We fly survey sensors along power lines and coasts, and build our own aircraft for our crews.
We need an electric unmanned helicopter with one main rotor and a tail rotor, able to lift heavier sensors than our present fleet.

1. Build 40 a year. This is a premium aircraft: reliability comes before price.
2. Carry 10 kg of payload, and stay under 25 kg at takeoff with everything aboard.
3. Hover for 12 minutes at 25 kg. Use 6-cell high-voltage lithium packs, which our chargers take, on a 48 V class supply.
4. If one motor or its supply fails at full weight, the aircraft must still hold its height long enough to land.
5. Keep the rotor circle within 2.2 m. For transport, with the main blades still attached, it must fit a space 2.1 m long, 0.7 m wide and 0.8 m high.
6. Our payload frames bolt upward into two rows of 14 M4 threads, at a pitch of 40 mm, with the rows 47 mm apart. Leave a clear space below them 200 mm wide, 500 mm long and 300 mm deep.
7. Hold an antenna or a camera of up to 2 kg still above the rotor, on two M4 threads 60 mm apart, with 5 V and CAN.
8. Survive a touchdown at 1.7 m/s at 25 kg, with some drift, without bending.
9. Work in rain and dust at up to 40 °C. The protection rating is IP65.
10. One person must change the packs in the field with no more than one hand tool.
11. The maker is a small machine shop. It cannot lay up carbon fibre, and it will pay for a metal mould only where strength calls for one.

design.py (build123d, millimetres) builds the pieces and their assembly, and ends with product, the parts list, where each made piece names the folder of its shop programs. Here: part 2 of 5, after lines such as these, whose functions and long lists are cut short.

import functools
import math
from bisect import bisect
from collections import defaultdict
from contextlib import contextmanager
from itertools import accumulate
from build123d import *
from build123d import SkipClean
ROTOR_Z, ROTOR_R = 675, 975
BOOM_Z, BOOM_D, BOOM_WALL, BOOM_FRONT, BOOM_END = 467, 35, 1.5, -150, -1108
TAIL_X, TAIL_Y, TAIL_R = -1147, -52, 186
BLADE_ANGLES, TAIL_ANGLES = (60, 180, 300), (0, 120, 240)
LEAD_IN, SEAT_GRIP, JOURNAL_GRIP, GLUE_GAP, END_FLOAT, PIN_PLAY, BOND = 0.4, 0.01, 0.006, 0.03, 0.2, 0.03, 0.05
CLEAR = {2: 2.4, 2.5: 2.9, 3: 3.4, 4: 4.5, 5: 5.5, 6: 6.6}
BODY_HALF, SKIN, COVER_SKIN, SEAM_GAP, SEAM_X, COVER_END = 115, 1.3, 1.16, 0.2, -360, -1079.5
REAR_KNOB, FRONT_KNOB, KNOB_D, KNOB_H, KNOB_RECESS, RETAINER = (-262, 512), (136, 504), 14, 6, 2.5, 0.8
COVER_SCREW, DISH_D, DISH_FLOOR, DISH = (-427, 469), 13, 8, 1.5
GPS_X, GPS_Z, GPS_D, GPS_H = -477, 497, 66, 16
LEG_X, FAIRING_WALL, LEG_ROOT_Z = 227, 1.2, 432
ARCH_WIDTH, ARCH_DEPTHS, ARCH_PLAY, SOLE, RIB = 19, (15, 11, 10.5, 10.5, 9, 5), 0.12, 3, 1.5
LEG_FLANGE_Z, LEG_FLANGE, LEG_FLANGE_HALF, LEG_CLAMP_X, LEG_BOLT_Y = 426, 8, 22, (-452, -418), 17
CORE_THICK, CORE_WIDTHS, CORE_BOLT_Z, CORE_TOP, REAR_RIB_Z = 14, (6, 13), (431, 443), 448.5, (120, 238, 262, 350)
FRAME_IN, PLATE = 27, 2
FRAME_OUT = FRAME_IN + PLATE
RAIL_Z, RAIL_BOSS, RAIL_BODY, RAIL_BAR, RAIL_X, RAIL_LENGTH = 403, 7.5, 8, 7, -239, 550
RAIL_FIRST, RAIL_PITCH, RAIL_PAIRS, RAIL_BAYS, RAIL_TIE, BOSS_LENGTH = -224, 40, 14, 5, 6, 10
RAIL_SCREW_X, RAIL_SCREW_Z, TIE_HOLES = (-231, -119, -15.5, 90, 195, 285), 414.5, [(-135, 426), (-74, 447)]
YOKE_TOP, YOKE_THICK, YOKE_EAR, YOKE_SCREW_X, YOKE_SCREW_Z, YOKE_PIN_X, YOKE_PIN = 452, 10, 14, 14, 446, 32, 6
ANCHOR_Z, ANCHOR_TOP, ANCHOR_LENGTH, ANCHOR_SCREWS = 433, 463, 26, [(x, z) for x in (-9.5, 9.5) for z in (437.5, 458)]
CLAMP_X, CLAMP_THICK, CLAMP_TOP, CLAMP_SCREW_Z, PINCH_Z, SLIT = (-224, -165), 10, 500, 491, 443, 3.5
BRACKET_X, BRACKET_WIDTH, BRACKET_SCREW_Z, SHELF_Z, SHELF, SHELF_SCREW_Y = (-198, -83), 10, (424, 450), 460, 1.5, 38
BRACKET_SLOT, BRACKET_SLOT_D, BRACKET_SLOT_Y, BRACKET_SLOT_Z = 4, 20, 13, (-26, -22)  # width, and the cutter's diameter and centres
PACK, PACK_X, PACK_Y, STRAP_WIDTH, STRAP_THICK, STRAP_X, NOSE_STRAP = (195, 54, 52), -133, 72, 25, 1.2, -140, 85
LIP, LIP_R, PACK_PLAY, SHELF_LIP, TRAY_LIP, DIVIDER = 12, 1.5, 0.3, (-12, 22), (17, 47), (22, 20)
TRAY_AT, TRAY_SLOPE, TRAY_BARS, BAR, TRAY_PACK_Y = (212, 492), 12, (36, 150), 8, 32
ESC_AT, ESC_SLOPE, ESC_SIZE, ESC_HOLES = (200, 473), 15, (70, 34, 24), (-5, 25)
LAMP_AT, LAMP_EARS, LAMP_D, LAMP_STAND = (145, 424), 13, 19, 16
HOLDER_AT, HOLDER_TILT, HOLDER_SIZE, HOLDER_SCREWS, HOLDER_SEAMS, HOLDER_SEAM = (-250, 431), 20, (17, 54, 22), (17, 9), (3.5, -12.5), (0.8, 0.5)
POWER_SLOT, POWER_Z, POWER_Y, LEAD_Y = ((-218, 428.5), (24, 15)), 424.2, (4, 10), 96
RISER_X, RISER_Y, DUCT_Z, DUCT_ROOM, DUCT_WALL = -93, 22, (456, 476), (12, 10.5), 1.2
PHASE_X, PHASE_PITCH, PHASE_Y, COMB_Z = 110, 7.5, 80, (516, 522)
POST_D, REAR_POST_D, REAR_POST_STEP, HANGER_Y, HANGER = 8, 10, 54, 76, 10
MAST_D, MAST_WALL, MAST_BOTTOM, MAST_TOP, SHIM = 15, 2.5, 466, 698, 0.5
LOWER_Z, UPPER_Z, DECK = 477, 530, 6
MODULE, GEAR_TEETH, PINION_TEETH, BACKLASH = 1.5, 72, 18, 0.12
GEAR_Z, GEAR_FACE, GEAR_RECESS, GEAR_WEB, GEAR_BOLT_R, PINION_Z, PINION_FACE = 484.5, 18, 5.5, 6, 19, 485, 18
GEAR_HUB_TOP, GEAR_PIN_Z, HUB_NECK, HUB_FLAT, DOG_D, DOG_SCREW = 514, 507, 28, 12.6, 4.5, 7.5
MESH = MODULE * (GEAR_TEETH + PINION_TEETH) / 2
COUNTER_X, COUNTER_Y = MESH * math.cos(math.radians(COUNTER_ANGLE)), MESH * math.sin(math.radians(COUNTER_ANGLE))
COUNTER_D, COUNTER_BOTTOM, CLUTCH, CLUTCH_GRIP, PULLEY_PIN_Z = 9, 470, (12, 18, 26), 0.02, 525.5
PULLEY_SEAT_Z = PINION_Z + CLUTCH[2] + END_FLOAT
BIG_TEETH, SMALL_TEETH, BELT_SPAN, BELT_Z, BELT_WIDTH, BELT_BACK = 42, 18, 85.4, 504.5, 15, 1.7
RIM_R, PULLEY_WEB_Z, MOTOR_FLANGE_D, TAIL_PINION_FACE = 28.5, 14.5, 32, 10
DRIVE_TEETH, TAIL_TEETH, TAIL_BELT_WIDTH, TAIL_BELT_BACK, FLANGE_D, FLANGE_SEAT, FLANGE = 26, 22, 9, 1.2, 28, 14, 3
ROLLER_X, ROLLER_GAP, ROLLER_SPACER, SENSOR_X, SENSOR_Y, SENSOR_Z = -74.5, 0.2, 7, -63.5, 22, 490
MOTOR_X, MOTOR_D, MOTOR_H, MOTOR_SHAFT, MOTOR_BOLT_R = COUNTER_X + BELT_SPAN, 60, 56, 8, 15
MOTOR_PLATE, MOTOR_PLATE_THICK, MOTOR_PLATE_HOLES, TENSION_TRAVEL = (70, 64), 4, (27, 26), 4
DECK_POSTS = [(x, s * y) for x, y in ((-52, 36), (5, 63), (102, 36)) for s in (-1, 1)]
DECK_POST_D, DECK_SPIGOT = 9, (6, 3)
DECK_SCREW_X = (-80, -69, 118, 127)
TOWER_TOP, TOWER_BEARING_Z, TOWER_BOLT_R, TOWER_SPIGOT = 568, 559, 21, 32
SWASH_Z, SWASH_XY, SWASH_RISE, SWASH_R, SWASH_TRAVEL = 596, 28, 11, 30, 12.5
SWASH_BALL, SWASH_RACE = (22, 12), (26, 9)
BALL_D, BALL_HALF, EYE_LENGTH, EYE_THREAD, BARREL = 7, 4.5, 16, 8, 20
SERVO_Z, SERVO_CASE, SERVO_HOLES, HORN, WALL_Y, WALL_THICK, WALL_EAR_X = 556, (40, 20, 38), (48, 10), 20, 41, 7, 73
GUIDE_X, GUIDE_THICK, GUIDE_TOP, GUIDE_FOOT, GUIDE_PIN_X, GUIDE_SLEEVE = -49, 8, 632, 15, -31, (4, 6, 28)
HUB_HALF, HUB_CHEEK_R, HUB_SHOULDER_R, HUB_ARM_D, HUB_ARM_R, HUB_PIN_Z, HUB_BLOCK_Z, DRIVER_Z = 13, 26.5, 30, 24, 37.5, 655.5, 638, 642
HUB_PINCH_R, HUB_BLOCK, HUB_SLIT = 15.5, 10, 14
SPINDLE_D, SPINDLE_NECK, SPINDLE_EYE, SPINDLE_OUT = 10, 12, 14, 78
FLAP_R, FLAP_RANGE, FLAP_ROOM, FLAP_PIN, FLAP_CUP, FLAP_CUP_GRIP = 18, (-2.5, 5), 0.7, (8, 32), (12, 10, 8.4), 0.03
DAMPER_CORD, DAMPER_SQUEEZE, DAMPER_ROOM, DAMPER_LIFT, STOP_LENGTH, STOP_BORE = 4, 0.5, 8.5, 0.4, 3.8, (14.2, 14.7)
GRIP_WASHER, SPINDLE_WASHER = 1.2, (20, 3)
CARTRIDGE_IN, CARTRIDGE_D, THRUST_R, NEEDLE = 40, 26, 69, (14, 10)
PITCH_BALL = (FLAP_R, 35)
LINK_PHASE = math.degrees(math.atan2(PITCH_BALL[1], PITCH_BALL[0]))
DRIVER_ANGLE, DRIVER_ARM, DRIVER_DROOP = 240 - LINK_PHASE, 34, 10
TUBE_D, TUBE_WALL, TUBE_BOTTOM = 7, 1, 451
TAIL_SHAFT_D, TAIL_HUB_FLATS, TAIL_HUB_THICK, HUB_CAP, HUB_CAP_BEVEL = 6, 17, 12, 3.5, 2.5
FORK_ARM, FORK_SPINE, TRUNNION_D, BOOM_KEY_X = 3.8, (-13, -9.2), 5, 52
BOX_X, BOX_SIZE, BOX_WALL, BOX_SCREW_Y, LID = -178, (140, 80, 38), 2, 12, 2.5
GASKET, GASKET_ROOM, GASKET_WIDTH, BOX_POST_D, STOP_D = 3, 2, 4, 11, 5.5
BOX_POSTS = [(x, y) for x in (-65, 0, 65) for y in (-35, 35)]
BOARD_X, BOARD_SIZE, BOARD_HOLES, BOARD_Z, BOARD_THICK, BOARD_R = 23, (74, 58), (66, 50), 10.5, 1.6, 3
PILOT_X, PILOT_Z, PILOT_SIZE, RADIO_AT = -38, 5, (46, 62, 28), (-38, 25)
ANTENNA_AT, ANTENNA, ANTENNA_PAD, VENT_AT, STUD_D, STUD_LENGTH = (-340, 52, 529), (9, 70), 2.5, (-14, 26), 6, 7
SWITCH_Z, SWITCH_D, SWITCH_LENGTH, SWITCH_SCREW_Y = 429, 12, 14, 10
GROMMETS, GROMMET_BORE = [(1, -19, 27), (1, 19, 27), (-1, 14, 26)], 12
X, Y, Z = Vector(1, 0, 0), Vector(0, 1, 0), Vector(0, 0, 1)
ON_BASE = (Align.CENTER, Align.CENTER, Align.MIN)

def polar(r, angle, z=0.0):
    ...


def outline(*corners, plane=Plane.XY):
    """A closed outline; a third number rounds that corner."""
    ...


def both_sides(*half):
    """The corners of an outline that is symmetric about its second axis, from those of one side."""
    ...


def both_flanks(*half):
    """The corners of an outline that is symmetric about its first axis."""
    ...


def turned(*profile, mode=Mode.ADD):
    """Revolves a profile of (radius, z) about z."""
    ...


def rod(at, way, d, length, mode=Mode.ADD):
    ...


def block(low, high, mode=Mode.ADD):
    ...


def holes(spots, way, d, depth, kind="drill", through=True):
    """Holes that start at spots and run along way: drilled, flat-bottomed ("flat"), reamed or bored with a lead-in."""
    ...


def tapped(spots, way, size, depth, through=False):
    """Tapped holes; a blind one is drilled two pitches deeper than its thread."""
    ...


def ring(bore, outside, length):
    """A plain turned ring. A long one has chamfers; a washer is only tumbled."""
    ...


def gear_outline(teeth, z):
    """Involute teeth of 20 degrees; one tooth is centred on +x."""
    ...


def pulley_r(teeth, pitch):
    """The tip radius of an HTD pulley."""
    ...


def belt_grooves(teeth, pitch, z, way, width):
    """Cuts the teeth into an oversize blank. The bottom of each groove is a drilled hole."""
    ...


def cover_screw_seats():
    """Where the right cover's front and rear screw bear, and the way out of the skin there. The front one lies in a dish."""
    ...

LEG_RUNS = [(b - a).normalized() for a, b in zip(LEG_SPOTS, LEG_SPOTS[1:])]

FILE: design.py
def on_slope(at, slope, along, up=0.0):
    """(x, z) of a point that lies along and above a line which falls toward the nose."""
    c, s = math.cos(math.radians(slope)), math.sin(math.radians(slope))
    return at[0] + along * c + up * s, at[1] - along * s + up * c


BAR_SPOTS = [on_slope(TRAY_AT, TRAY_SLOPE, along, -BAR / 2) for along in TRAY_BARS]
ESC_SPOTS = [on_slope(ESC_AT, ESC_SLOPE, along) for along in ESC_HOLES]
HOLDER_SPOTS = [on_slope(HOLDER_AT, -HOLDER_TILT, 0, up) for up in HOLDER_SCREWS]
LAMP_SPOTS = [(LAMP_AT[0] + x, LAMP_AT[1]) for x in (-LAMP_EARS, LAMP_EARS)]
ARCH_TOP = ARCH_DEPTHS[0] / 2 / LEG_RUNS[0].Y
YOKE_SPOTS = [(LEG_X + x, YOKE_SCREW_Z) for x in (-YOKE_SCREW_X, YOKE_SCREW_X)]
YOKE_PIN_SPOTS = [(LEG_X + x, YOKE_SCREW_Z) for x in (-YOKE_PIN_X, YOKE_PIN_X)]


def make_side_plate():
    foot = RAIL_Z + RAIL_BOSS
    with BuildPart() as plate:
        with BuildSketch():
            add(outline((-238, foot, 3), (313, foot, 10), (*on_slope(TRAY_AT, TRAY_SLOPE, 165, -16), 4), (*on_slope(TRAY_AT, TRAY_SLOPE, 165), 2),
                        *[on_slope(TRAY_AT, TRAY_SLOPE, NOSE_STRAP + along, up) for along, up in ((17, 0), (14, -2.5), (-14, -2.5), (-17, 0))],
                        (*on_slope(TRAY_AT, TRAY_SLOPE, -14), 4), (180, 488, 10), (112, 488, 2), (112, LOWER_Z), (93, LOWER_Z, 2), (93, 444, 6),
                        (14, 444, 2), (14, 464, 2), (-15, 464, 2), (-15, 444, 2), (-40, 444, 10), (-54, 449, 3), (-54, LOWER_Z, 2), (-62, LOWER_Z),
                        (-62, 488, 2), (-130, 492, 20), (-152, CLAMP_TOP - 1, 10), (-252, CLAMP_TOP - 1, 3), (-254, 520, 6), (-270, 520, 6), (-264, 443, 10)))
            add(outline((122, 443, 6), (182, 443, 6), (182, 476, 6), (122, 476, 6)), mode=Mode.SUBTRACT)
            add(outline((-156, 435, 6), (-116, 435, 6), (-116, 450, 2), (-156, 450, 2)), mode=Mode.SUBTRACT)
            add(outline((-154, 460, 6), (-105, 460, 6), (-105, 482, 6), (-154, 486, 6)), mode=Mode.SUBTRACT)
            add(outline((-212, 462, 6), (-177, 462, 6), (-177, 488, 6), (-212, 488, 6)), mode=Mode.SUBTRACT)
            add(outline((272, 430, 6), (312, 426, 6), (346, 447, 3), (272, 466, 6)), mode=Mode.SUBTRACT)
            add(outline((-253, 459, 4), (-235, 459, 4), (-235, 488, 4), (-253, 488, 4)), mode=Mode.SUBTRACT)
            with Locations(POWER_SLOT[0]):
                RectangleRounded(*POWER_SLOT[1], 5, mode=Mode.SUBTRACT)
            with Locations((LEG_X, LEG_ROOT_Z + ARCH_TOP + 0.6)):
                RectangleRounded(ARCH_WIDTH + 1.6, 40, 1, align=(Align.CENTER, Align.MAX), mode=Mode.SUBTRACT)
            with Locations(*[(x, RAIL_SCREW_Z) for x in RAIL_SCREW_X], *ANCHOR_SCREWS, *BAR_SPOTS, *ESC_SPOTS, *LAMP_SPOTS, *HOLDER_SPOTS, *TIE_HOLES,
                           *[(x, LOWER_Z + DECK / 2) for x in DECK_SCREW_X], *[(x, z) for x in BRACKET_X for z in BRACKET_SCREW_Z]):
                Circle(CLEAR[3] / 2, mode=Mode.SUBTRACT)
            with Locations(*YOKE_SPOTS, *[(x, z) for x in CLAMP_X for z in (PINCH_Z, CLAMP_SCREW_Z)]):
                Circle(CLEAR[4] / 2, mode=Mode.SUBTRACT)
            with Locations(REAR_KNOB):
                Circle(CLEAR[5] / 2, mode=Mode.SUBTRACT)
        extrude(amount=PLATE)
        holes([(x, z, PLATE) for x, z in YOKE_PIN_SPOTS], -Z, YOKE_PIN, PLATE)
    return plate.part


def make_payload_rail():
    bay = (RAIL_LENGTH - RAIL_TIE) / RAIL_BAYS
    bosses = [(RAIL_FIRST + k * RAIL_PITCH, s * (FRAME_IN - RAIL_BAR / 2)) for k in range(RAIL_PAIRS) for s in (-1, 1)]
    with BuildPart() as rail:
        with BuildSketch(Plane.XY.offset(RAIL_BOSS)):
            with Locations((RAIL_X + RAIL_LENGTH / 2, 0)):
                RectangleRounded(RAIL_LENGTH, 2 * FRAME_IN, 1.5)
                with GridLocations(bay, 0, RAIL_BAYS, 1):
                    RectangleRounded(bay - RAIL_TIE, 2 * (FRAME_IN - RAIL_BAR), 6, mode=Mode.SUBTRACT)
        extrude(amount=RAIL_BODY)
        with BuildSketch():
            with Locations(*bosses):
                RectangleRounded(BOSS_LENGTH, RAIL_BAR, 1.5)
        extrude(amount=RAIL_BOSS)
        tapped([(x, y, 0) for x, y in bosses], Z, 4, 9)
        for s in (-1, 1):
            tapped([(x, s * FRAME_IN, RAIL_SCREW_Z - RAIL_Z) for x in RAIL_SCREW_X], Y * -s, 3, 5)
            tapped([(RAIL_X, s * SWITCH_SCREW_Y, RAIL_SCREW_Z - RAIL_Z)], X, 3, RAIL_TIE, through=True)
    return rail.part


def make_switch_plate():
    """Holds the arming switch on the rail's end, where a finger reaches it from behind with all covers on."""
    low, wing, half = RAIL_SCREW_Z - SWITCH_Z, SWITCH_SCREW_Y + 4.5, SWITCH_D / 2 + 3
    with BuildPart() as plate:
        with BuildSketch():
            add(outline(*both_sides((wing, low - 4.5, 2), (wing, low + 4.5, 2), (half, low + 4.5, 2), (half, half, 6))))
            Circle(SWITCH_D / 2 + 0.15, mode=Mode.SUBTRACT)
            with Locations((-SWITCH_SCREW_Y, low), (SWITCH_SCREW_Y, low)):
                Circle(CLEAR[3] / 2, mode=Mode.SUBTRACT)
        extrude(amount=PLATE)
    return plate.part


def make_leg_yoke():
    """Straddles the arch inside each side plate; a bolt through the arch's middle draws its ears tight.

    Two spring pins fix it to the plate without play. A touchdown with drag turns it with 100 N m, which puts 2 kN on a pin and 170 MPa on its hole in the plate.
    """
    half, ear, roof, foot = ARCH_WIDTH / 2 + 0.05, ARCH_WIDTH / 2 + YOKE_EAR, LEG_ROOT_Z + ARCH_TOP, LEG_ROOT_Z - ARCH_TOP
    wing, under = YOKE_PIN_X + YOKE_PIN, 2 * YOKE_SCREW_Z - YOKE_TOP
    with BuildPart() as yoke:
        extrude(outline(*both_sides((half, roof), (half, foot), (ear, foot, 3), (ear, under, 3.2), (wing, under, 5), (wing, YOKE_TOP, 5)), plane=Plane.XZ), amount=YOKE_THICK / 2, both=True)
        holes([(s * (half - 0.9), YOKE_THICK / 2, roof - 0.9) for s in (-1, 1)], -Y, 4, YOKE_THICK)  # reliefs for the arch's edges
        holes([(x, YOKE_THICK / 2, YOKE_SCREW_Z) for x in (-YOKE_PIN_X, YOKE_PIN_X)], -Y, YOKE_PIN, YOKE_THICK)
        holes([(ear, 0, LEG_ROOT_Z)], -X, 5.1, 2 * ear)
        tapped([(x, YOKE_THICK / 2, YOKE_SCREW_Z) for x in (-YOKE_SCREW_X, YOKE_SCREW_X)], -Y, 4, YOKE_THICK, through=True)
    return yoke.part


def make_tube_anchor():
    """A bridge under the mast, which holds the platform's tube still."""
    high, leg, bridge = ANCHOR_TOP - ANCHOR_Z, 5, 10
    with BuildPart() as anchor:
        extrude(outline(*both_sides((FRAME_IN - leg, high - bridge, 4.5), (FRAME_IN - leg, 0), (FRAME_IN, 0), (FRAME_IN, high)), plane=Plane.YZ), amount=ANCHOR_LENGTH / 2, both=True)
        holes([(0, 0, high)], -Z, TUBE_D, bridge, "ream")
        tapped([(ANCHOR_LENGTH / 2, 0, high - bridge / 2)], -X, 4, (ANCHOR_LENGTH - TUBE_D) / 2 + 0.8, through=True)
        for s in (-1, 1):
            tapped([(x, s * FRAME_IN, z - ANCHOR_Z) for x, z in ANCHOR_SCREWS if z < ANCHOR_TOP - bridge], Y * -s, 3, leg, through=True)
            tapped([(x, s * FRAME_IN, z - ANCHOR_Z) for x, z in ANCHOR_SCREWS if z > ANCHOR_TOP - bridge], Y * -s, 3, 7.5)
    return anchor.part


def make_boom_clamp():
    """The bolt under the boom draws the slit shut, through both side plates. A dowel in the front one keys the boom."""
    top, foot = CLAMP_TOP - BOOM_Z, PINCH_Z - BOOM_Z - 5.5
    with BuildPart() as clamp:
        extrude(outline(*both_sides((FRAME_IN, foot, 1), (FRAME_IN, foot + 11), (21.5, foot + 15, 6), (21.5, 14, 6), (FRAME_IN, 18), (FRAME_IN, top, 1)), plane=Plane.YZ), amount=CLAMP_THICK / 2, both=True)
        holes([(CLAMP_THICK / 2, 0, 0)], -X, BOOM_D, CLAMP_THICK, "bore")
        block((-CLAMP_THICK, -SLIT / 2, foot), (CLAMP_THICK, SLIT / 2, 0), Mode.SUBTRACT)
        holes([(0, -FRAME_IN, PINCH_Z - BOOM_Z)], Y, CLEAR[4], 2 * FRAME_IN)
        tapped([(0, y, top) for y in (-BOX_SCREW_Y, BOX_SCREW_Y)], -Z, 3, 7.5)
        holes([(0, 0, top)], -Z, 2.98, top - BOOM_D / 2 + 0.5, "ream")
        for s in (-1, 1):
            tapped([(0, s * FRAME_IN, CLAMP_SCREW_Z - BOOM_Z)], Y * -s, 4, 9.5)
    return clamp.part


def make_leg_clamp():
    """Two of these hang the rear leg's core from the boom; a screw through the ear draws the slit shut, and one from above enters the boom."""
    foot, top = LEG_FLANGE_Z - BOOM_Z, GPS_Z - BOOM_Z - 4
    with BuildPart() as clamp:
        extrude(outline((-LEG_FLANGE_HALF, foot), (LEG_FLANGE_HALF, foot), (LEG_FLANGE_HALF, foot + 8, 1), (8, foot + 8, 4.5), (8, -21, 4.5), (20, -9, 4.5), (30, -9, 2), (30, 8, 2),
                        (20, 8, 4.5), (8, top, 2), (-8, top, 2), (-21.5, 9, 20), (-21.5, -9, 20), (-8, -21, 4.5), (-8, foot + 8, 4.5), (-LEG_FLANGE_HALF, foot + 8, 1),
                        plane=Plane.YZ), amount=CLAMP_THICK / 2, both=True)
        holes([(CLAMP_THICK / 2, 0, 0)], -X, BOOM_D, CLAMP_THICK, "bore")
        block((-CLAMP_THICK, 0, -SLIT / 2), (CLAMP_THICK, 30, SLIT / 2), Mode.SUBTRACT)
        holes([(0, 25, 8)], -Z, CLEAR[3], 8 - SLIT / 2)
        tapped([(0, 25, -9)], Z, 3, 9 - SLIT / 2, through=True)
        holes([(CLAMP_THICK / 2, 0, z - BOOM_Z) for z in CORE_BOLT_Z], -X, 5.1, CLAMP_THICK)
        tapped([(0, y, foot) for y in (-LEG_BOLT_Y, LEG_BOLT_Y)], Z, 4, 8, through=True)
        tapped([(0, 0, top)], -Z, 3, top - BOOM_D / 2 + 0.2, through=True)
    return clamp.part


def make_boom():
    """Its slot lets it slide on the dowel, to tension the belt; its holes clock the tail and the rear leg.
    Its high-modulus fibre makes it bend at about 30 Hz, well over the rotor's 21."""
    length, r = BOOM_FRONT - BOOM_END, BOOM_D / 2
    with BuildPart() as boom:
        with BuildSketch(Plane.YZ):
            Circle(r)
            Circle(r - BOOM_WALL, mode=Mode.SUBTRACT)
        extrude(amount=length)
        with BuildSketch():
            with Locations((length, 0)):
                SlotCenterToCenter(2 * (BOOM_FRONT - CLAMP_X[1] + 8), 3.05)
        extrude(amount=r, mode=Mode.SUBTRACT)
        for x, way in (*((x, Z) for x in LEG_CLAMP_X), (TAIL_X + BOOM_KEY_X, Y)):
            rod((x - BOOM_END, 0, 0), way, 3.1, r, Mode.SUBTRACT)
    return boom.part

def make_battery_bracket():
    foot, reach = BRACKET_SCREW_Z[0] - SHELF_Z - 7, PACK_Y + 22 - FRAME_OUT
    with BuildPart() as bracket:
        extrude(outline((0, 0), (0, foot), (5, foot, 2), (6, -15, 8), (20, -6, 12), (reach, -3, 1), (reach, 0), plane=Plane.YZ), amount=BRACKET_WIDTH / 2, both=True)
        with BuildSketch(Plane.YZ):
            with Locations((BRACKET_SLOT_Y, sum(BRACKET_SLOT_Z) / 2)):
                SlotCenterToCenter(BRACKET_SLOT_Z[1] - BRACKET_SLOT_Z[0], BRACKET_SLOT_D, rotation=90)
        extrude(amount=BRACKET_SLOT / 2, both=True, mode=Mode.SUBTRACT)
        tapped([(0, 0, BRACKET_SCREW_Z[0] - SHELF_Z)], Y, 3, 5.4, through=True)
        tapped([(0, 0, BRACKET_SCREW_Z[1] - SHELF_Z)], Y, 3, 7)
        tapped([(0, SHELF_SCREW_Y - FRAME_OUT, 0)], -Z, 3, 5.5)
    return bracket.part


LIP_X = PACK[0] / 2 + PACK_PLAY - LIP_R
SHELF_LIPS, TRAY_LIPS = [SHELF_LIP], [TRAY_LIP, tuple(-y for y in TRAY_LIP[::-1])]


def end_lips(spans):
    """Lips that are bent up at both ends of a shelf, and stop its pack."""
    inner, outer = LIP_X + LIP_R, LIP_X + LIP_R + SHELF
    for s in (-1, 1):
        for start, end in spans:
            with BuildSketch(Plane.XZ.offset(-start)) as section:
                with Locations((s * LIP_X, SHELF + LIP_R)):
                    Circle(LIP_R + SHELF)
                    Circle(LIP_R, mode=Mode.SUBTRACT)
                add(outline((s * LIP_X, 0), (s * outer, 0), (s * outer, SHELF + LIP_R), (s * LIP_X, SHELF + LIP_R)), mode=Mode.INTERSECT)
                with Locations((s * (inner + outer) / 2, SHELF + LIP_R)):
                    Rectangle(SHELF, LIP - SHELF - LIP_R, align=(Align.CENTER, Align.MIN))
            extrude(section.sketch, amount=end - start, dir=Y)


def make_battery_shelf():
    """It fits either side, so that one pair of its holes stays empty."""
    inner, outer = FRAME_OUT + 3 - PACK_Y, PACK[1] / 2
    with BuildPart() as shelf:
        with BuildSketch():
            add(outline(*both_sides((LIP_X, outer, 4), (LIP_X, -outer, 4), (72, inner, 4), (43, inner, 4), (30, -outer, 4))))
            with GridLocations(58, 0, 3, 1):
                RectangleRounded(46, 36, 8, mode=Mode.SUBTRACT)
            with Locations(*[(s * (x - PACK_X), SHELF_SCREW_Y - PACK_Y) for x in BRACKET_X for s in (-1, 1)]):
                Circle(CLEAR[3] / 2, mode=Mode.SUBTRACT)
        extrude(amount=SHELF)
        end_lips(SHELF_LIPS)
    return shelf.part


def make_nose_tray():
    half = TRAY_PACK_Y + PACK[1] / 2
    with BuildPart() as tray:
        with BuildSketch():
            RectangleRounded(2 * LIP_X, 2 * half, 5)
            with GridLocations(44, 2 * TRAY_PACK_Y + 10, 4, 2):
                RectangleRounded(35, 28, 8, mode=Mode.SUBTRACT)
            with Locations((sum(TRAY_BARS) / 2 - PACK[0] / 2, 0)):
                RectangleRounded(80, 28, 8, mode=Mode.SUBTRACT)
            with Locations(*[(x - PACK[0] / 2, 0) for x in TRAY_BARS]):
                Circle(CLEAR[3] / 2, mode=Mode.SUBTRACT)
        extrude(amount=SHELF)
        end_lips(TRAY_LIPS)
    return tray.part


def make_pack_divider():
    """Stands between the two nose packs, so that their strap stays tight."""
    wide = 2 * (TRAY_PACK_Y - PACK_PLAY) - PACK[1]
    with BuildPart() as divider:
        with BuildSketch():
            RectangleRounded(DIVIDER[0], wide, 2)
        extrude(amount=DIVIDER[1])
        chamfer(divider.edges().group_by(Axis.Z)[-1], 0.8)
        with BuildSketch(Plane.XY.offset(2)):
            RectangleRounded(DIVIDER[0] - 3, wide - 3, 1)
        extrude(amount=DIVIDER[1], mode=Mode.SUBTRACT)
        holes([(0, 0, 2)], -Z, CLEAR[3], 2)
    return divider.part


def make_cross_bar():
    with BuildPart() as bar:
        Box(BAR, 2 * FRAME_IN, BAR)
        for s in (-1, 1):
            tapped([(0, s * FRAME_IN, 0)], Y * -s, 3, 7.5)
        tapped([(0, 0, BAR / 2)], -Z, 3, BAR, through=True)
    return bar.part


def post(length, d=POST_D, size=4, depth=10):
    """A round post with a thread in each end."""
    with BuildPart() as part:
        turned((0, 0), (d / 2 - 0.3, 0), (d / 2, 0.3), (d / 2, length - 0.3), (d / 2 - 0.3, length), (0, length))
        tapped([(0, 0, 0)], Z, size, depth)
        tapped([(0, 0, length)], -Z, size, depth)
    return part.part


def make_deck_post():
    """Its spigots locate the two decks to each other."""
    length, r, pilot, deep = UPPER_Z - LOWER_Z - DECK, DECK_POST_D / 2, (DECK_SPIGOT[0] - PIN_PLAY) / 2, DECK_SPIGOT[1] - 0.3
    with BuildPart() as part:
        turned(*[(x, z + length / 2) for x, z in both_flanks((0, length / 2 + deep), (pilot - 0.3, length / 2 + deep), (pilot, length / 2 + deep - 0.3), (pilot, length / 2), (r - 0.3, length / 2), (r, length / 2 - 0.3))])
        tapped([(0, 0, -deep)], Z, 4, 13)
        tapped([(0, 0, length + deep)], -Z, 4, 13)
    return part.part


def make_rear_post():
    """A tommy bar screws it onto its stud; its slim end takes a lead clip."""
    length, foot, head = BODY_HALF - SKIN - RETAINER - FRAME_OUT, REAR_POST_D / 2, POST_D / 2
    with BuildPart() as part:
        turned((0, 0), (foot - 0.3, 0), (foot, 0.3), (foot, REAR_POST_STEP), (head, REAR_POST_STEP + 3), (head, length - 0.3), (head - 0.3, length), (0, length))
        tapped([(0, 0, 0)], Z, 5, 13)
        tapped([(0, 0, length)], -Z, 4, 10)
        holes([(foot, 0, REAR_POST_STEP - 6)], -X, 3.2, REAR_POST_D)
    return part.part


def make_frame_spacer():
    """Lies between the rear posts, so that a hand on one of them doesn't bend the side plate."""
    return post(2 * FRAME_IN, REAR_POST_D, 5, 13)


def make_front_post():
    return post(BODY_HALF - SKIN - RETAINER - HANGER_Y - HANGER / 2)


NOSE_SOCKETS = [(-20, 17), (-23, 30)]  # where the two leads turn toward a nose pack, along and above the tray
LEAD_Z = [on_slope(TRAY_AT, TRAY_SLOPE, *at)[1] for at in NOSE_SOCKETS]


def make_lead_clip():
    """Stands on a canopy post; the nose pack's leads are pressed into it from the side."""
    with BuildPart() as clip:
        with BuildSketch(Plane.XZ):
            Circle(POST_D / 2 + 2)
            Rectangle(POST_D - 1, LEAD_Z[1] - FRONT_KNOB[1] + 5, align=(Align.CENTER, Align.MIN))
            Circle(POST_D / 2 + 0.15, mode=Mode.SUBTRACT)
        extrude(amount=5, both=True)
        for z in (level - FRONT_KNOB[1] for level in LEAD_Z):
            rod((-POST_D, 0, z), X, 5.3, 2 * POST_D, Mode.SUBTRACT)
            block((-POST_D, 0, z - 2), (POST_D, 5, z + 2), Mode.SUBTRACT)
    return clip.part


def make_post_hanger():
    drop = UPPER_Z - FRONT_KNOB[1]
    with BuildPart() as hanger:
        block((-HANGER / 2, -HANGER / 2, -drop - 6), (HANGER / 2, HANGER / 2, 0))
        tapped([(0, 0, 0)], -Z, 4, 10)
        holes([(0, -HANGER / 2, -drop)], Y, CLEAR[4], HANGER)
    return hanger.part


def make_phase_comb():
    """Hangs on a post hanger, and holds one motor's three leads 15 away from its belt."""
    high = COMB_Z[1] - COMB_Z[0]
    spots = [(PHASE_X + k * PHASE_PITCH - FRONT_KNOB[0], PHASE_Y - HANGER_Y) for k in (-1, 0, 1)]
    with BuildPart() as comb:
        with BuildSketch():
            RectangleRounded(HANGER + 4, HANGER + 4, 2)
            add(outline((-HANGER / 2, -1.5), (spots[0][0] - 4.5, -1.5, 2), (spots[0][0] - 4.5, spots[0][1] + 3, 1), (-HANGER / 2, spots[0][1] + 3)))
            Rectangle(HANGER + 0.24, HANGER + 0.24, mode=Mode.SUBTRACT)
            with Locations(*spots):
                Circle(2.65, mode=Mode.SUBTRACT)
                Rectangle(4, 5, align=(Align.CENTER, Align.MIN), mode=Mode.SUBTRACT)
        extrude(amount=high / 2, both=True)
    return comb.part


def make_lead_duct():
    """Stuck inside a side plate, it shuts the rising leads off from the tail belt. z = 0 is the plate."""
    half, deep = DUCT_ROOM[0] / 2, DUCT_ROOM[1]
    with BuildPart() as duct:
        extrude(outline(*both_sides((half, deep, 3), (half, 0), (half + DUCT_WALL + 3, 0), (half + DUCT_WALL + 3, DUCT_WALL), (half + DUCT_WALL, DUCT_WALL), (half + DUCT_WALL, deep + DUCT_WALL, 3 + DUCT_WALL)),
                        plane=Plane.XZ), amount=(DUCT_Z[1] - DUCT_Z[0]) / 2, both=True)
    return duct.part


def make_cover_knob():
    """Its rim is knurled. It is locked on its screw, which a retaining washer keeps in the canopy."""
    r, floor = KNOB_D / 2, KNOB_H - KNOB_RECESS
    with BuildPart() as knob:
        turned((0, 0), (r - 0.5, 0), (r, 0.5), (r, KNOB_H - 1), (r - 1, KNOB_H), (4, KNOB_H), (4, floor), (0, floor))
        tapped([(0, 0, 0)], Z, 4, floor, through=True)
    return knob.part


def make_gps_mount():
    """A saddle on the leg clamps: it carries the satellite receiver, and two arms that the rear cover is screwed to."""
    spot, out = cover_screw_seats()[0]
    low = GPS_Z - 4
    with BuildPart() as mount:
        extrude(outline(*both_flanks((GPS_X - 20, 14, 6), (GPS_X + 14, 20, 6), (LEG_CLAMP_X[1] + 8, 12, 4)), plane=Plane.XY.offset(low)), amount=4)
        for s in (-1, 1):
            flip = lambda p: Vector(p.X, s * p.Y, p.Z)
            tip = spot - out * (COVER_SKIN + 0.2)
            rod(flip(tip), flip(-out), 8, 14)
            arm = [(0, GPS_Z), (0, low), (30, low - 3), (-tip.Y - 13, tip.Z - 1), (-tip.Y - 6, tip.Z + 4), (34, GPS_Z - 1)]
            extrude(outline(*[(-s * y, z) for y, z in arm], plane=Plane.YZ.offset(COVER_SCREW[0] - 1)), amount=3, both=True)
            rod(flip(tip), flip(-out), 2.3, 11, Mode.SUBTRACT)
        for x in LEG_CLAMP_X:
            rod((x, 0, low), Z, CLEAR[3], 4, Mode.SUBTRACT)
            rod((x, 0, low + 2), Z, 6.4, 2, Mode.SUBTRACT)
    return mount.part


def make_antenna_mount():
    """A saddle on the boom."""
    (_, y, z), r = ANTENNA_AT, BOOM_D / 2 + 0.1
    high, reach = z - BOOM_Z, y - ANTENNA[0] / 2 - 2
    with BuildPart() as mount:
        with BuildSketch(Plane.YZ):
            Circle(r + 2)
            Rectangle(2 * BOOM_D, BOOM_D, align=(Align.CENTER, Align.MIN), mode=Mode.INTERSECT)
            for s in (-1, 1):
                add(outline(*[(s * u, v) for u, v in ((12, 12), (reach, high), (y + 6, high), (y + 6, high + ANTENNA_PAD), (reach - 2.5, high + ANTENNA_PAD), (8, 15))][::s]))
            Circle(r, mode=Mode.SUBTRACT)
        extrude(amount=6, both=True)
        holes([(0, s * y, high) for s in (-1, 1)], Z, STUD_D + 0.4, ANTENNA_PAD)
    return mount.part


def make_lamp_stand():
    with BuildPart() as stand:
        extrude(outline(*both_sides((8, -11, 3), (LAMP_EARS + 6, 0, 3), (8, 11, 3))), amount=LAMP_STAND)
        holes([(x, 0, LAMP_STAND) for x in (-LAMP_EARS, LAMP_EARS)], -Z, CLEAR[3], LAMP_STAND)
    return stand.part


def make_plug_holder():
    """Holds the socket of one battery bus beside the frame; the socket's mouth faces aft."""
    thick, high, wide = HOLDER_SIZE
    with BuildPart() as holder:
        with BuildSketch():
            RectangleRounded(thick, high, 3)
        extrude(amount=wide / 2, both=True)
        with Locations((0, -9, 0)):
            Box(thick, 21.4, 10.6, mode=Mode.SUBTRACT)
        with Locations(*[(0, y, s * (wide - HOLDER_SEAM[1]) / 2) for y in HOLDER_SEAMS for s in (-1, 1)]):
            Box(thick, *HOLDER_SEAM, mode=Mode.SUBTRACT)
        holes([(0, y, wide / 2) for y in HOLDER_SCREWS], -Z, CLEAR[3], wide)
    return holder.part


def box_outline(inset=0.0):
    return outline(*both_sides(*[(BOX_SIZE[0] / 2 - inset, s * (BOX_SIZE[1] / 2 - inset), 6 - inset) for s in (-1, 1)]))


def make_avionics_box():
    """The lid is screwed down onto six stops, and squeezes the gasket by a third."""
    high = BOX_SIZE[2]
    with BuildPart() as box:
        extrude(box_outline(), amount=high)
        for wall, top in ((BOX_WALL, high - BOX_WALL), (GASKET_WIDTH, high)):
            with BuildSketch(Plane.XY.offset(BOX_WALL)):
                add(box_outline(wall))
                with Locations(*BOX_POSTS):
                    Circle(BOX_POST_D / 2, mode=Mode.SUBTRACT)
            extrude(amount=top - BOX_WALL, mode=Mode.SUBTRACT)
        for x, y in BOX_POSTS:
            rod((x, y, high), Z, STOP_D, GASKET_ROOM)
        with Locations((BOARD_X, 0, BOX_WALL)):
            with GridLocations(*BOARD_HOLES, 2, 2):
                Cylinder(3.5, BOARD_Z - BOX_WALL, align=ON_BASE)
                Cylinder(1.15, BOARD_Z - BOX_WALL, align=ON_BASE, mode=Mode.SUBTRACT)
        for s in (-1, 1):
            block((PILOT_X - 20, s * 18, BOX_WALL), (PILOT_X + 20, s * 30, PILOT_Z))
        holes([(x, y, high + GASKET_ROOM) for x, y in BOX_POSTS], -Z, 2.3, 12)
        holes([(x - BOX_X, s * BOX_SCREW_Y, BOX_WALL) for x in CLAMP_X for s in (-1, 1)], -Z, CLEAR[3], BOX_WALL)
        for end, y, z in GROMMETS:
            rod((end * BOX_SIZE[0] / 2, y, z), X * -end, GROMMET_BORE + 3, BOX_WALL, Mode.SUBTRACT)
        rod((-BOX_SIZE[0] / 2, *VENT_AT), X, STUD_D + 0.4, BOX_WALL, Mode.SUBTRACT)
    return box.part


def make_box_gasket():
    with BuildPart() as gasket:
        with BuildSketch():
            add(box_outline())
            add(box_outline(GASKET_WIDTH), mode=Mode.SUBTRACT)
            with Locations(*BOX_POSTS):
                Circle(BOX_POST_D / 2)
                Circle(STOP_D / 2 + 0.1, mode=Mode.SUBTRACT)
            add(box_outline(), mode=Mode.INTERSECT)
        extrude(amount=GASKET)
    return gasket.part


def make_box_lid():
    with BuildPart() as lid:
        extrude(box_outline(), amount=LID)
        holes([(x, y, LID) for x, y in BOX_POSTS], -Z, CLEAR[3], LID)
        holes([(*RADIO_AT, LID)], -Z, 6, LID)
    return lid.part


def make_servo_board():
    with BuildPart() as board:
        with BuildSketch():
            RectangleRounded(*BOARD_SIZE, BOARD_R)
            with GridLocations(*BOARD_HOLES, 2, 2):
                Circle(1.6, mode=Mode.SUBTRACT)
        extrude(amount=BOARD_THICK)
    return board.part


# ================================================================ transmission
COUNTERS = [(COUNTER_X, s * COUNTER_Y) for s in (-1, 1)]
MOTOR_SCREWS = [(x, y) for x in (-MOTOR_PLATE_HOLES[0], MOTOR_PLATE_HOLES[0]) for y in (-MOTOR_PLATE_HOLES[1], MOTOR_PLATE_HOLES[1])]
TOWER_BOLTS = [polar(TOWER_BOLT_R, a) for a in (0, 90, 180, 270)]


def bearing_seats(spots, way, outside, width):
    """Seats for ball bearings in a deck, with a lip that touches the outer ring only."""
    holes(spots, way, outside - SEAT_GRIP, width, "bore", through=False)
    for p in spots:
        rod(p, way, outside - 2.6, DECK, Mode.SUBTRACT)


def post_seats(z, way):
    """Recesses for the posts' spigots, cut in one set-up with the bearing seats."""
    for x, y in DECK_POSTS:
        rod((x, y, z), way, *DECK_SPIGOT, Mode.SUBTRACT)
    holes([Vector(x, y, z) + way * DECK_SPIGOT[1] for x, y in DECK_POSTS], way, CLEAR[4], DECK - DECK_SPIGOT[1])


def make_lower_deck():
    with BuildPart() as deck:
        extrude(outline(*both_flanks((-85, FRAME_IN, 2), (-60.5, FRAME_IN, 3.2), (-57.5, 42, 5), (-40, 42, 20), (5, 73, 10), (56, 51, 20), (108, 42, 5), (109.5, FRAME_IN, 3.2), (132, FRAME_IN, 2))), amount=DECK)
        for s in (-1, 1):
            extrude(outline((-40, s * 8, 4.5), (-20, s * 8, 4.5), (-2, s * 22, 4.5), (-2, s * 55, 4.5), (-40, s * 29, 4.5)), amount=DECK, mode=Mode.SUBTRACT)
            extrude(outline((9, s * 21, 4.5), (20, s * 15, 4.5), (41, s * 29, 4.5), (41, s * 46, 4.5), (9, s * 57, 4.5)), amount=DECK, mode=Mode.SUBTRACT)
        extrude(outline(*both_flanks((24, 6, 4.5), (60, 19, 4.5), (76, 36, 4.5), (90, 35, 4.5), (122, 10, 4.5))), amount=DECK, mode=Mode.SUBTRACT)
        bearing_seats([(0, 0, DECK)], -Z, 24, 5)
        bearing_seats([(x, y, DECK) for x, y in COUNTERS], -Z, 19, 5)
        bearing_seats([(-MESH, 0, DECK)], -Z, 16, 5)
        post_seats(DECK, -Z)
        tapped([(ROLLER_X, -ROLLER_Y, DECK), (ROLLER_X, ROLLER_Y, DECK), (SENSOR_X, SENSOR_Y, DECK)], -Z, 3, DECK, through=True)
        for s in (-1, 1):
            tapped([(x, s * FRAME_IN, DECK / 2) for x in DECK_SCREW_X], Y * -s, 3, 7.5)
    return deck.part


def make_upper_deck():
    front = MOTOR_X + MOTOR_PLATE[0] / 2 - 2
    with BuildPart() as deck:
        extrude(outline(*both_flanks((-80, 11, 5), (-60, 20, 4.5), (-60, 34, 4.5), (-79, 40, 3), (-79, 49, 3), (-30, 49, 20), (5, 73, 10), (40, 49, 20), (90, 49, 20), (110, 68, 10), (FRONT_KNOB[0] - 12, 68, 4.5), (FRONT_KNOB[0] - 7, HANGER_Y + 6, 4),
                                     (FRONT_KNOB[0] + 7, HANGER_Y + 6, 4), (FRONT_KNOB[0] + 12, 68, 4.5), (front, 68, 5))), amount=DECK)
        for s in (-1, 1):
            with BuildSketch():
                with Locations((MOTOR_X, s * COUNTER_Y)):
                    RectangleRounded(50, 45, 12)
            extrude(amount=DECK, mode=Mode.SUBTRACT)
            extrude(outline((-40, s * 21, 4.5), (-23, s * 21, 4.5), (-6, s * 34, 4.5), (-6, s * 54, 4.5), (-40, s * 36, 4.5)), amount=DECK, mode=Mode.SUBTRACT)
            extrude(outline((10, s * 31, 4.5), (28, s * 17, 4.5), (42, s * 24, 4.5), (42, s * 42, 4.5), (10, s * 56, 4.5)), amount=DECK, mode=Mode.SUBTRACT)
        extrude(outline(*both_flanks((34, 8, 4.5), (62, 21, 4.5), (76, 37, 4.5), (91, 37, 4.5), (108, 18, 4.5))), amount=DECK, mode=Mode.SUBTRACT)
        for start, end, half in ((-43, -29, 12), (MOTOR_X - 20, MOTOR_X + 20, 6.5)):
            extrude(outline(*both_flanks((start, half, 4.5), (end, half, 4.5))), amount=DECK, mode=Mode.SUBTRACT)
        bearing_seats([(x, y, 0) for x, y in (*COUNTERS, (-MESH, 0))], Z, 16, 5)
        holes([(0, 0, 0)], Z, TOWER_SPIGOT, DECK, "bore")
        post_seats(0, Z)
        holes([(FRONT_KNOB[0], s * HANGER_Y, 0) for s in (-1, 1)], Z, CLEAR[4], DECK)
        tapped(TOWER_BOLTS + [(GUIDE_X, y, 0) for y in (-GUIDE_FOOT, GUIDE_FOOT)], Z, 3, DECK, through=True)
        tapped([(x, s * (WALL_Y + WALL_THICK / 2), 0) for x in (-WALL_EAR_X, WALL_EAR_X) for s in (-1, 1)], Z, 3, DECK, through=True)
        tapped([(MOTOR_X + x, s * COUNTER_Y + y, 0) for x, y in MOTOR_SCREWS for s in (-1, 1)], Z, 4, DECK, through=True)
    return deck.part


def make_motor_plate():
    """Its slots let the motor slide, to tension the belt. The motor's face has four M4 on a circle of 30."""
    with BuildPart() as plate:
        with BuildSketch():
            x, y = MOTOR_PLATE[0] / 2, MOTOR_PLATE[1] / 2
            add(outline(*both_flanks(*both_sides((x - 13, 6, 4), (x, y - 12, 3), (x, y, 4), (x - 16, y, 3), (6, y - 13, 4))[::-1])))
            Circle(8, mode=Mode.SUBTRACT)
            with PolarLocations(MOTOR_BOLT_R, 4, 45):
                Circle(CLEAR[4] / 2, mode=Mode.SUBTRACT)
            with Locations(*MOTOR_SCREWS):
                SlotCenterToCenter(TENSION_TRAVEL, CLEAR[4], mode=Mode.SUBTRACT)
        extrude(amount=MOTOR_PLATE_THICK)
    return plate.part


def make_mast_tower():
    """Carries the bearing that takes the rotor's lift."""
    top, seat, r = TOWER_TOP - UPPER_Z - DECK, TOWER_BEARING_Z + 7 - UPPER_Z - DECK, TOWER_SPIGOT / 2 - 0.01
    with BuildPart() as tower:
        turned((14.9, -4), (r - 0.3, -4), (r, -3.7), (r, 0), (25, 0), (25, 4), (17, 4), (17, top - 1), (16, top), (12.3, top), (12.3, seat), (14 - SEAT_GRIP / 2, seat), (14 - SEAT_GRIP / 2, seat - 7), (14.5, seat - 8), (14.5, -3.6))
        holes([p + (0, 0, 4) for p in TOWER_BOLTS], -Z, CLEAR[3], 4)
    return tower.part


def make_mast():
    """Two dog-point screws in each hub enter its reamed holes: a through bolt would meet the platform's tube."""
    with BuildPart() as mast:
        with BuildSketch():
            Circle(MAST_D / 2)
            Circle(MAST_D / 2 - MAST_WALL, mode=Mode.SUBTRACT)
        extrude(amount=MAST_TOP - MAST_BOTTOM)
        for z, angle in ((GEAR_PIN_Z, 0), (HUB_PIN_Z, DRIVER_ANGLE + 90)):
            for a in (angle, angle + 180):
                holes([polar(MAST_D / 2, a, z - MAST_BOTTOM)], polar(-1, a), DOG_D, MAST_WALL + 0.6, "ream")
    return mast.part


def make_mast_sleeve():
    """Takes the lift from the gear hub to the tower's bearing; the shim under it sets the mast's end float."""
    return ring(MAST_D + 0.2, 19, TOWER_BEARING_Z - GEAR_HUB_TOP - SHIM)


def gear_hub_blank():
    top, web, r = GEAR_HUB_TOP - LOWER_Z - DECK, GEAR_Z + GEAR_RECESS - LOWER_Z - DECK, MAST_D / 2 + 0.01
    with BuildPart() as hub:
        turned((r + 0.4, 0), (8.9, 0), (8.9, 1), (23, 1), (23.5, 1.5), (23.5, web), (HUB_NECK / 2 - 0.01, web), (HUB_NECK / 2 - 0.01, top - 0.5), (HUB_NECK / 2 - 0.5, top), (r + 0.4, top), (r, top - 0.4), (r, 0.4))
    return hub.part


def make_gear_hub():
    foot = LOWER_Z + DECK
    with BuildPart() as hub:
        add(gear_hub_blank())
        for s in (-1, 1):
            block((s * HUB_FLAT, -HUB_NECK, GEAR_PIN_Z - foot - 5.5), (s * HUB_NECK, HUB_NECK, GEAR_HUB_TOP - foot), Mode.SUBTRACT)
            tapped([(s * HUB_FLAT, 0, GEAR_PIN_Z - foot)], X * -s, 6, HUB_FLAT - 6.8, through=True)
        tapped([polar(GEAR_BOLT_R, 45 + 90 * k, GEAR_Z + GEAR_RECESS - foot) for k in range(4)], -Z, 4, 6, through=True)
    return hub.part


def main_gear_blank():
    tip, low = MODULE * (GEAR_TEETH + 2) / 2, GEAR_RECESS
    with BuildPart() as gear:
        turned((HUB_NECK / 2, low), (45, low), (46, 0), (tip, 0), (tip, GEAR_FACE), (46, GEAR_FACE), (45, low + GEAR_WEB), (HUB_NECK / 2, low + GEAR_WEB))
    return gear.part


def make_main_gear():
    # Its teeth run in a film of PAO grease with PTFE, brushed on at assembly and renewed every 10 flight hours
    with BuildPart() as gear:
        add(main_gear_blank())
        extrude(gear_outline(GEAR_TEETH, 0), amount=GEAR_FACE, dir=Z, mode=Mode.INTERSECT)
        holes([polar(GEAR_BOLT_R, 45 + 90 * k, GEAR_RECESS + GEAR_WEB) for k in range(4)], -Z, CLEAR[4], GEAR_WEB)
        holes([polar(34, 45 * k, GEAR_RECESS + GEAR_WEB) for k in range(8)], -Z, 13, GEAR_WEB)
    return gear.part


def pinion_blank(stock=0.0):
    tip, hub, top, r = MODULE * (PINION_TEETH + 2) / 2, 11.5, CLUTCH[2], (CLUTCH[1] - CLUTCH_GRIP) / 2
    with BuildPart() as pinion:
        turned((r + 0.3, 0), (tip, 0), (tip, PINION_FACE), (hub, PINION_FACE), (hub, top - 0.5), (hub - 0.5, top), (r - stock, top), (r - stock, 0.3 + stock))
    return pinion.part


def make_pinion():
    """The freewheel sits in the pinion, so that a failed motor, belt or countershaft drops out."""
    with BuildPart() as pinion:
        add(pinion_blank())
        extrude(gear_outline(PINION_TEETH, 0), amount=CLUTCH[2], dir=Z, mode=Mode.INTERSECT)
    return pinion.part


COUNTER_LEVELS = [z - COUNTER_BOTTOM for z in (LOWER_Z + DECK, PINION_Z, PULLEY_SEAT_Z, UPPER_Z - END_FLOAT, UPPER_Z + 5)]
COUNTER_SEATS = (10 + SEAT_GRIP, CLUTCH[0], COUNTER_D, 8)


def countershaft_blank(stock=0.0):
    low, seat, step, high, top = COUNTER_LEVELS
    lower, race, middle, upper = (d / 2 + stock for d in COUNTER_SEATS)
    with BuildPart() as shaft:
        turned((0, 0), (4.5, 0), (lower, 0.5 + stock), (lower, low), (6.4, low), (6.4, seat - 1), (8, seat - 1), (8, seat), (race, seat), (race, step - 0.5 - stock), (5.5, step),
               (middle, step), (middle, high), (upper, high), (upper, top - 0.5 - stock), (3.5, top), (1.25, top), (0, top - 2.17))
    return shaft.part


def make_countershaft():
    """Its hardened middle is the freewheel's race. The upper bearing slides on, so that the deck lifts off."""
    with BuildPart() as shaft:
        add(countershaft_blank())
        holes([(COUNTER_D / 2, 0, PULLEY_PIN_Z - COUNTER_BOTTOM)], -X, 3, COUNTER_D, "ream")
    return shaft.part


def big_pulley_blank(tip):
    """z = 0 is the underside of the teeth."""
    wide, rim, top, r = BELT_WIDTH + 1, RIM_R + 1.5, UPPER_Z - BELT_Z, COUNTER_D / 2 + 0.01
    with BuildPart() as pulley:
        turned((r, 0), (tip, 0), (tip, wide), (rim, wide), (rim, wide + 1.5), (12, wide + 1.5), (12, top - 0.5), (11.5, top), (r + 0.3, top), (r, top - 0.3))
    return pulley.part


def make_big_pulley():
    """It overhangs the pinion's hub, and a cross pin takes its torque. It has no flange: a belt, 3.8 over its teeth, drops through the 5.1 between it and the other belt."""
    seat, pin = (z - BELT_Z + 0.5 for z in (PULLEY_SEAT_Z, PULLEY_PIN_Z))
    with BuildPart() as pulley:
        add(big_pulley_blank(pulley_r(BIG_TEETH, 5) + 1))
        turned((0, 0), (RIM_R, 0), (RIM_R, PULLEY_WEB_Z), (10, PULLEY_WEB_Z), (10, seat), (0, seat), mode=Mode.SUBTRACT)
        belt_grooves(BIG_TEETH, 5, 0, Z, BELT_WIDTH + 1.3)
        holes([polar(20, 30 + 60 * k, PULLEY_WEB_Z) for k in range(6)], Z, 12, BELT_WIDTH + 2.5 - PULLEY_WEB_Z)
        holes([(12, 0, pin)], -X, 2.98, 24, "ream")
    return pulley.part


def small_pulley_blank(tip, teeth, pitch, wide, bore, hub_d, hub, nose=0.0):
    """A flange and a hub lie under z = 0, the teeth above, and then a seat for the second flange."""
    rim, r = (FLANGE_D if pitch == 3 else MOTOR_FLANGE_D) / 2, bore / 2 + 0.01
    top = wide + FLANGE
    end = [(FLANGE_SEAT / 2 + 0.03, wide), (FLANGE_SEAT / 2 + 0.03, top)]
    foot = [(r, -hub - nose), (4, -hub - nose), (4, -hub)] if nose else [(r + 0.3, -hub)]
    head = [(4, top), (4, wide + hub + nose), (r, wide + hub + nose)] if nose else [(r + 0.3, top), (r, top - 0.3), (r, 0.3 - hub)]
    with BuildPart() as pulley:
        turned(*foot, (hub_d / 2 - 0.4, -hub), (hub_d / 2, 0.4 - hub), (hub_d / 2, -1.2), (rim, -1.2), (rim, 0), *([(tip, 0)] if tip < rim else []), (tip, wide), *end, *head)
    return pulley.part


# teeth, pitch, width of the teeth, bore, hub diameter, hub length, nose
MOTOR_PULLEY = (SMALL_TEETH, 5, BELT_WIDTH + 1, MOTOR_SHAFT, 20, 9)
DRIVE_PULLEY = (DRIVE_TEETH, 3, TAIL_BELT_WIDTH + 2, 8, 18, 8)
TAIL_PULLEY = (TAIL_TEETH, 3, TAIL_BELT_WIDTH + 2, TAIL_SHAFT_D, 16, 6.5, 1.2)


def pulley_screw_z(hub):
    """Midway between the flange and the hub's end, or nearer the flange where the hub is short."""
    return -min(0.6 + hub / 2, hub - 3.2)


def small_pulley(teeth, pitch, wide, bore, hub_d, hub, nose=0.0):
    with BuildPart() as pulley:
        add(small_pulley_blank(pulley_r(teeth, pitch) + 1, teeth, pitch, wide, bore, hub_d, hub, nose))
        belt_grooves(teeth, pitch, wide, -Z, wide)
        tapped([(hub_d / 2, 0, pulley_screw_z(hub))], -X, 4, (hub_d - bore) / 2 + 0.9, through=True)
    return pulley.part


def make_motor_pulley():
    return small_pulley(*MOTOR_PULLEY)


def make_drive_pulley():
    return small_pulley(*DRIVE_PULLEY)


def make_tail_pulley():
    return small_pulley(*TAIL_PULLEY)

def make_belt_flange():
    return ring(FLANGE_SEAT, FLANGE_D, FLANGE)


def make_motor_flange():
    """With the motor pulley's own flange, it guides the belt."""
    return ring(FLANGE_SEAT, MOTOR_FLANGE_D, FLANGE)


ROLLER_Y = pulley_r(DRIVE_TEETH, 3) + TAIL_BELT_BACK + ROLLER_GAP + 5


def make_roller_spacer():
    """Hangs a guide roller behind each strand of the tail belt, so that the slack one can't climb out of the teeth."""
    return ring(3.1, 5, ROLLER_SPACER)


TAIL_PINION_BOTTOM = BOOM_Z - DRIVE_PULLEY[2] / 2 - DRIVE_PULLEY[5]
TAIL_PINION_LEVELS = [z - TAIL_PINION_BOTTOM for z in (LOWER_Z + DECK, PINION_Z, UPPER_Z - END_FLOAT, UPPER_Z + 5)]


def tail_pinion_blank(stock=0.0):
    tip, r = MODULE * (PINION_TEETH + 2) / 2, 4 + stock
    (low, face, high, top), tight = TAIL_PINION_LEVELS, r + JOURNAL_GRIP / 2
    with BuildPart() as shaft:
        turned((0, 0), (3.6, 0), (tight, 0.4 + stock), (tight, low), (5.2, low), (5.2, face), (tip, face), (tip, face + TAIL_PINION_FACE), (5.2, face + TAIL_PINION_FACE), (5.2, high), (r, high), (r, top - 0.4 - stock), (3.6, top), (0, top))
    return shaft.part


def make_tail_pinion():
    """Takes the tail's drive from the main gear, behind both freewheels."""
    face = PINION_Z - TAIL_PINION_BOTTOM
    with BuildPart() as shaft:
        add(tail_pinion_blank())
        with BuildSketch(Plane.XY.offset(face)):
            Circle(20)
            add(gear_outline(PINION_TEETH, 0), mode=Mode.SUBTRACT)
        extrude(amount=TAIL_PINION_FACE, mode=Mode.SUBTRACT)
        block((3.4, -4, 0), (5, 4, 7), Mode.SUBTRACT)
    return shaft.part


# ================================================================ swashplate, rotor head and platform
SWASH_LINKS = [a - LINK_PHASE for a in BLADE_ANGLES]
SERVO_X = SWASH_XY + HORN - SERVO_CASE[0] / 4
DRIVER_ELBOW = Vector(DRIVER_ARM * math.cos(math.radians(DRIVER_DROOP)), 0, DRIVER_Z - DRIVER_ARM * math.sin(math.radians(DRIVER_DROOP)))
DRIVER_BALL = Vector(SWASH_R, 0, SWASH_Z + SWASH_RISE)
PITCH_TOP, PITCH_FOOT = Vector(PITCH_BALL[0], -PITCH_BALL[1], ROTOR_Z), polar(SWASH_R, -LINK_PHASE, SWASH_Z + SWASH_RISE)


def make_servo_wall():
    """Stands on the upper deck and holds two servos."""
    mid, long, high = SERVO_Z - UPPER_Z - DECK, SERVO_CASE[0], SERVO_CASE[1]
    with BuildPart() as wall:
        extrude(outline(*both_sides((WALL_EAR_X + 5, 0), (WALL_EAR_X + 5, 5, 1), (WALL_EAR_X - 6.5, 5, 3.2), (WALL_EAR_X - 6.5, mid + high / 2 + 3.5, 3))), amount=WALL_THICK)
        with BuildSketch():
            with Locations((-SERVO_X, mid), (SERVO_X, mid)):
                RectangleRounded(long + 1, high + 1, 2.2)
            with Locations((0, mid)):
                RectangleRounded(18, high + 1, 5.2)
        extrude(amount=WALL_THICK, mode=Mode.SUBTRACT)
        tapped([(s * SERVO_X + x * SERVO_HOLES[0] / 2, mid + y * SERVO_HOLES[1] / 2, WALL_THICK) for s in (-1, 1) for x in (-1, 1) for y in (-1, 1)], -Z, 3, WALL_THICK, through=True)
        holes([(s * WALL_EAR_X, 5, WALL_THICK / 2) for s in (-1, 1)], -Y, CLEAR[3], 5)
    return wall.part


def make_swash_guide():
    """Its slot keeps the lower swashplate from turning."""
    high, mid = GUIDE_TOP - UPPER_Z - DECK, SWASH_Z - UPPER_Z - DECK
    with BuildPart() as guide:
        extrude(outline(*both_sides((GUIDE_FOOT + 5, 0), (GUIDE_FOOT + 5, 5, 1), (8.5, 5, 3.2), (6.5, high, 3))), amount=GUIDE_THICK)
        with BuildSketch():
            with Locations((0, mid)):
                SlotCenterToCenter(58, GUIDE_SLEEVE[1] + 0.08, rotation=90)
        extrude(amount=GUIDE_THICK, mode=Mode.SUBTRACT)
        holes([(s * GUIDE_FOOT, 5, GUIDE_THICK / 2) for s in (-1, 1)], -Y, CLEAR[3], 5)
    return guide.part


def make_guide_sleeve():
    """Floats on the swashplate's pin, and takes the wear in the guide's slot."""
    return ring(*GUIDE_SLEEVE)


def make_lower_swash():
    """The ring that stands still, with a face for each servo's link."""
    face, half = SWASH_XY - BALL_HALF, 4.5
    quarter = [(-GUIDE_PIN_X, 4, 1), (26.5, 9.5, 3.2), (SWASH_XY + 4.5, 15, 2), (SWASH_XY + 4.5, face, 1), (17, face, 5), (7, 27.5, 20)]
    with BuildPart() as swash:
        extrude(outline(*both_flanks(*both_sides(*quarter)), plane=Plane.XY.offset(-half)), amount=2 * half)
        holes([(0, 0, half)], -Z, 47 + GLUE_GAP, 8, "bore", through=False)
        rod((0, 0, -half), Z, 44, 2, Mode.SUBTRACT)
        for s in (-1, 1):
            tapped([(x, s * face, 0) for x in (-SWASH_XY, SWASH_XY)], Y * -s, 3, 8)
        tapped([(GUIDE_PIN_X, 0, 0)], X, 3, 4.8)
    return swash.part


def upper_swash_blank():
    seat, half, journal = SWASH_RACE[0] / 2 - 0.03, SWASH_RACE[1] / 2, (35 - GLUE_GAP) / 2
    with BuildPart() as swash:
        turned((seat + 0.3, -half), (journal - 0.4, -half), (journal, 0.4 - half), (journal, 3.5), (19.2, 3.5), (19.2, SWASH_RISE - 4), (29, SWASH_RISE - 4), (29, SWASH_RISE + 4),
               (12, SWASH_RISE + 4), (12, half), (seat, half), (seat, 0.3 - half))
    return swash.part


def make_upper_swash():
    """The ring that turns with the rotor: three faces take the pitch links, a fourth the driver."""
    with BuildPart() as swash:
        add(upper_swash_blank())
        with BuildSketch(Plane.XY.offset(-5)):
            RegularPolygon(SWASH_R - BALL_HALF, 6, major_radius=False, rotation=DRIVER_ANGLE + 30)
        extrude(amount=30, mode=Mode.INTERSECT)
        for a in (*SWASH_LINKS, DRIVER_ANGLE):
            tapped([polar(SWASH_R - BALL_HALF, a, SWASH_RISE)], polar(-1, a), 3, 8)
    return swash.part


def link_rod(span, barrel):
    """A threaded rod between two rod ends whose balls lie span apart, with a barrel to turn it by; z = 0 is its middle."""
    free = span / 2 - EYE_LENGTH
    end, waist = free + EYE_THREAD - 1, min(free - 2, BARREL / 2)
    with BuildPart() as part:
        turned(*[(r, z) for z, r in both_sides((-end, 0), (-end, 1.1), (0.4 - end, 1.5), (-waist - 0.5, 1.5), (-waist, barrel / 2))])
    return part.part


def make_servo_rod():
    return link_rod(SWASH_Z - SERVO_Z, 4)


def make_pitch_rod():
    return link_rod((PITCH_TOP - PITCH_FOOT).length, 5)


DAMPER_R, DAMPER_SEAT = HUB_ARM_R - STOP_LENGTH - DAMPER_ROOM, SPINDLE_NECK + 2 * (DAMPER_CORD - DAMPER_SQUEEZE)
FLAP_SEAT = SPINDLE_EYE / 2 + FLAP_ROOM + FLAP_CUP[1]
SPINDLE_IN, SPINDLE_SHOULDER = FLAP_R - SPINDLE_EYE / 2, CARTRIDGE_IN - END_FLOAT - GRIP_WASHER


def make_rotor_hub():
    """Its slit foot is clamped on the mast. Each arm holds two needle cups in seats that are reamed in line, then two dampers and the flap stop."""
    neck, foot = -HUB_HALF, HUB_BLOCK_Z - ROTOR_Z
    back = Plane((0, 0, foot), polar(-1, DRIVER_ANGLE), Z)
    arm = [*both_flanks((HUB_CHEEK_R, -FLAP_SEAT), (HUB_SHOULDER_R, -HUB_ARM_D / 2 - 1.5)), (FLAP_SEAT / math.sqrt(3), FLAP_SEAT, 4.2)]
    with BuildPart() as hub:
        extrude(outline(*[(*tuple(Vector(x, y).rotate(Axis.Z, a))[:2], *r) for a in BLADE_ANGLES for x, y, *r in arm]), amount=HUB_HALF, both=True)
        with BuildSketch(back):
            Circle(HUB_NECK / 2)
            Rectangle(HUB_NECK + 2, 2 * HUB_FLAT, mode=Mode.INTERSECT)
        extrude(amount=neck - foot)
        extrude(outline(*both_flanks((0, HUB_FLAT), (HUB_PINCH_R + 4.5, HUB_FLAT, 1)), plane=back), amount=HUB_BLOCK, dir=Z)
        for a in BLADE_ANGLES:
            rod(polar(HUB_SHOULDER_R, a), polar(1, a), HUB_ARM_D, HUB_ARM_R - HUB_SHOULDER_R)
        holes([(0, 0, HUB_HALF)], -Z, MAST_D + 0.02, HUB_HALF - foot, "ream")
        extrude(outline(*both_flanks((0, SLIT / 2), (HUB_ARM_R, SLIT / 2)), plane=back), amount=HUB_SLIT, dir=Z, mode=Mode.SUBTRACT)
        holes([back.from_local_coords((HUB_PINCH_R, HUB_FLAT, HUB_BLOCK / 2))], -back.y_dir, CLEAR[4], 2 * HUB_FLAT)
        for a in BLADE_ANGLES:
            holes([polar(HUB_ARM_R, a, DAMPER_LIFT)], polar(-1, a), DAMPER_SEAT, HUB_ARM_R - DAMPER_R, "bore", through=False)
            holes([polar(DAMPER_R, a)], polar(-1, a), SPINDLE_EYE + 2 * FLAP_ROOM, DAMPER_R - SPINDLE_IN + 1, "flat", through=False)
            holes([polar(FLAP_R, a) + polar(FLAP_SEAT + 0.2, a + 90)], polar(-1, a + 90), FLAP_CUP[0] - FLAP_CUP_GRIP, 2 * FLAP_SEAT + 0.4, "ream")
        for a in (DRIVER_ANGLE + 90, DRIVER_ANGLE - 90):
            tapped([polar(HUB_FLAT, a, HUB_PIN_Z - ROTOR_Z)], polar(-1, a), 6, HUB_FLAT - 6.8, through=True)
            tapped([polar(HUB_FLAT, a, DRIVER_Z - ROTOR_Z)], polar(-1, a), 3, HUB_FLAT - 7.2, through=True)
    return hub.part
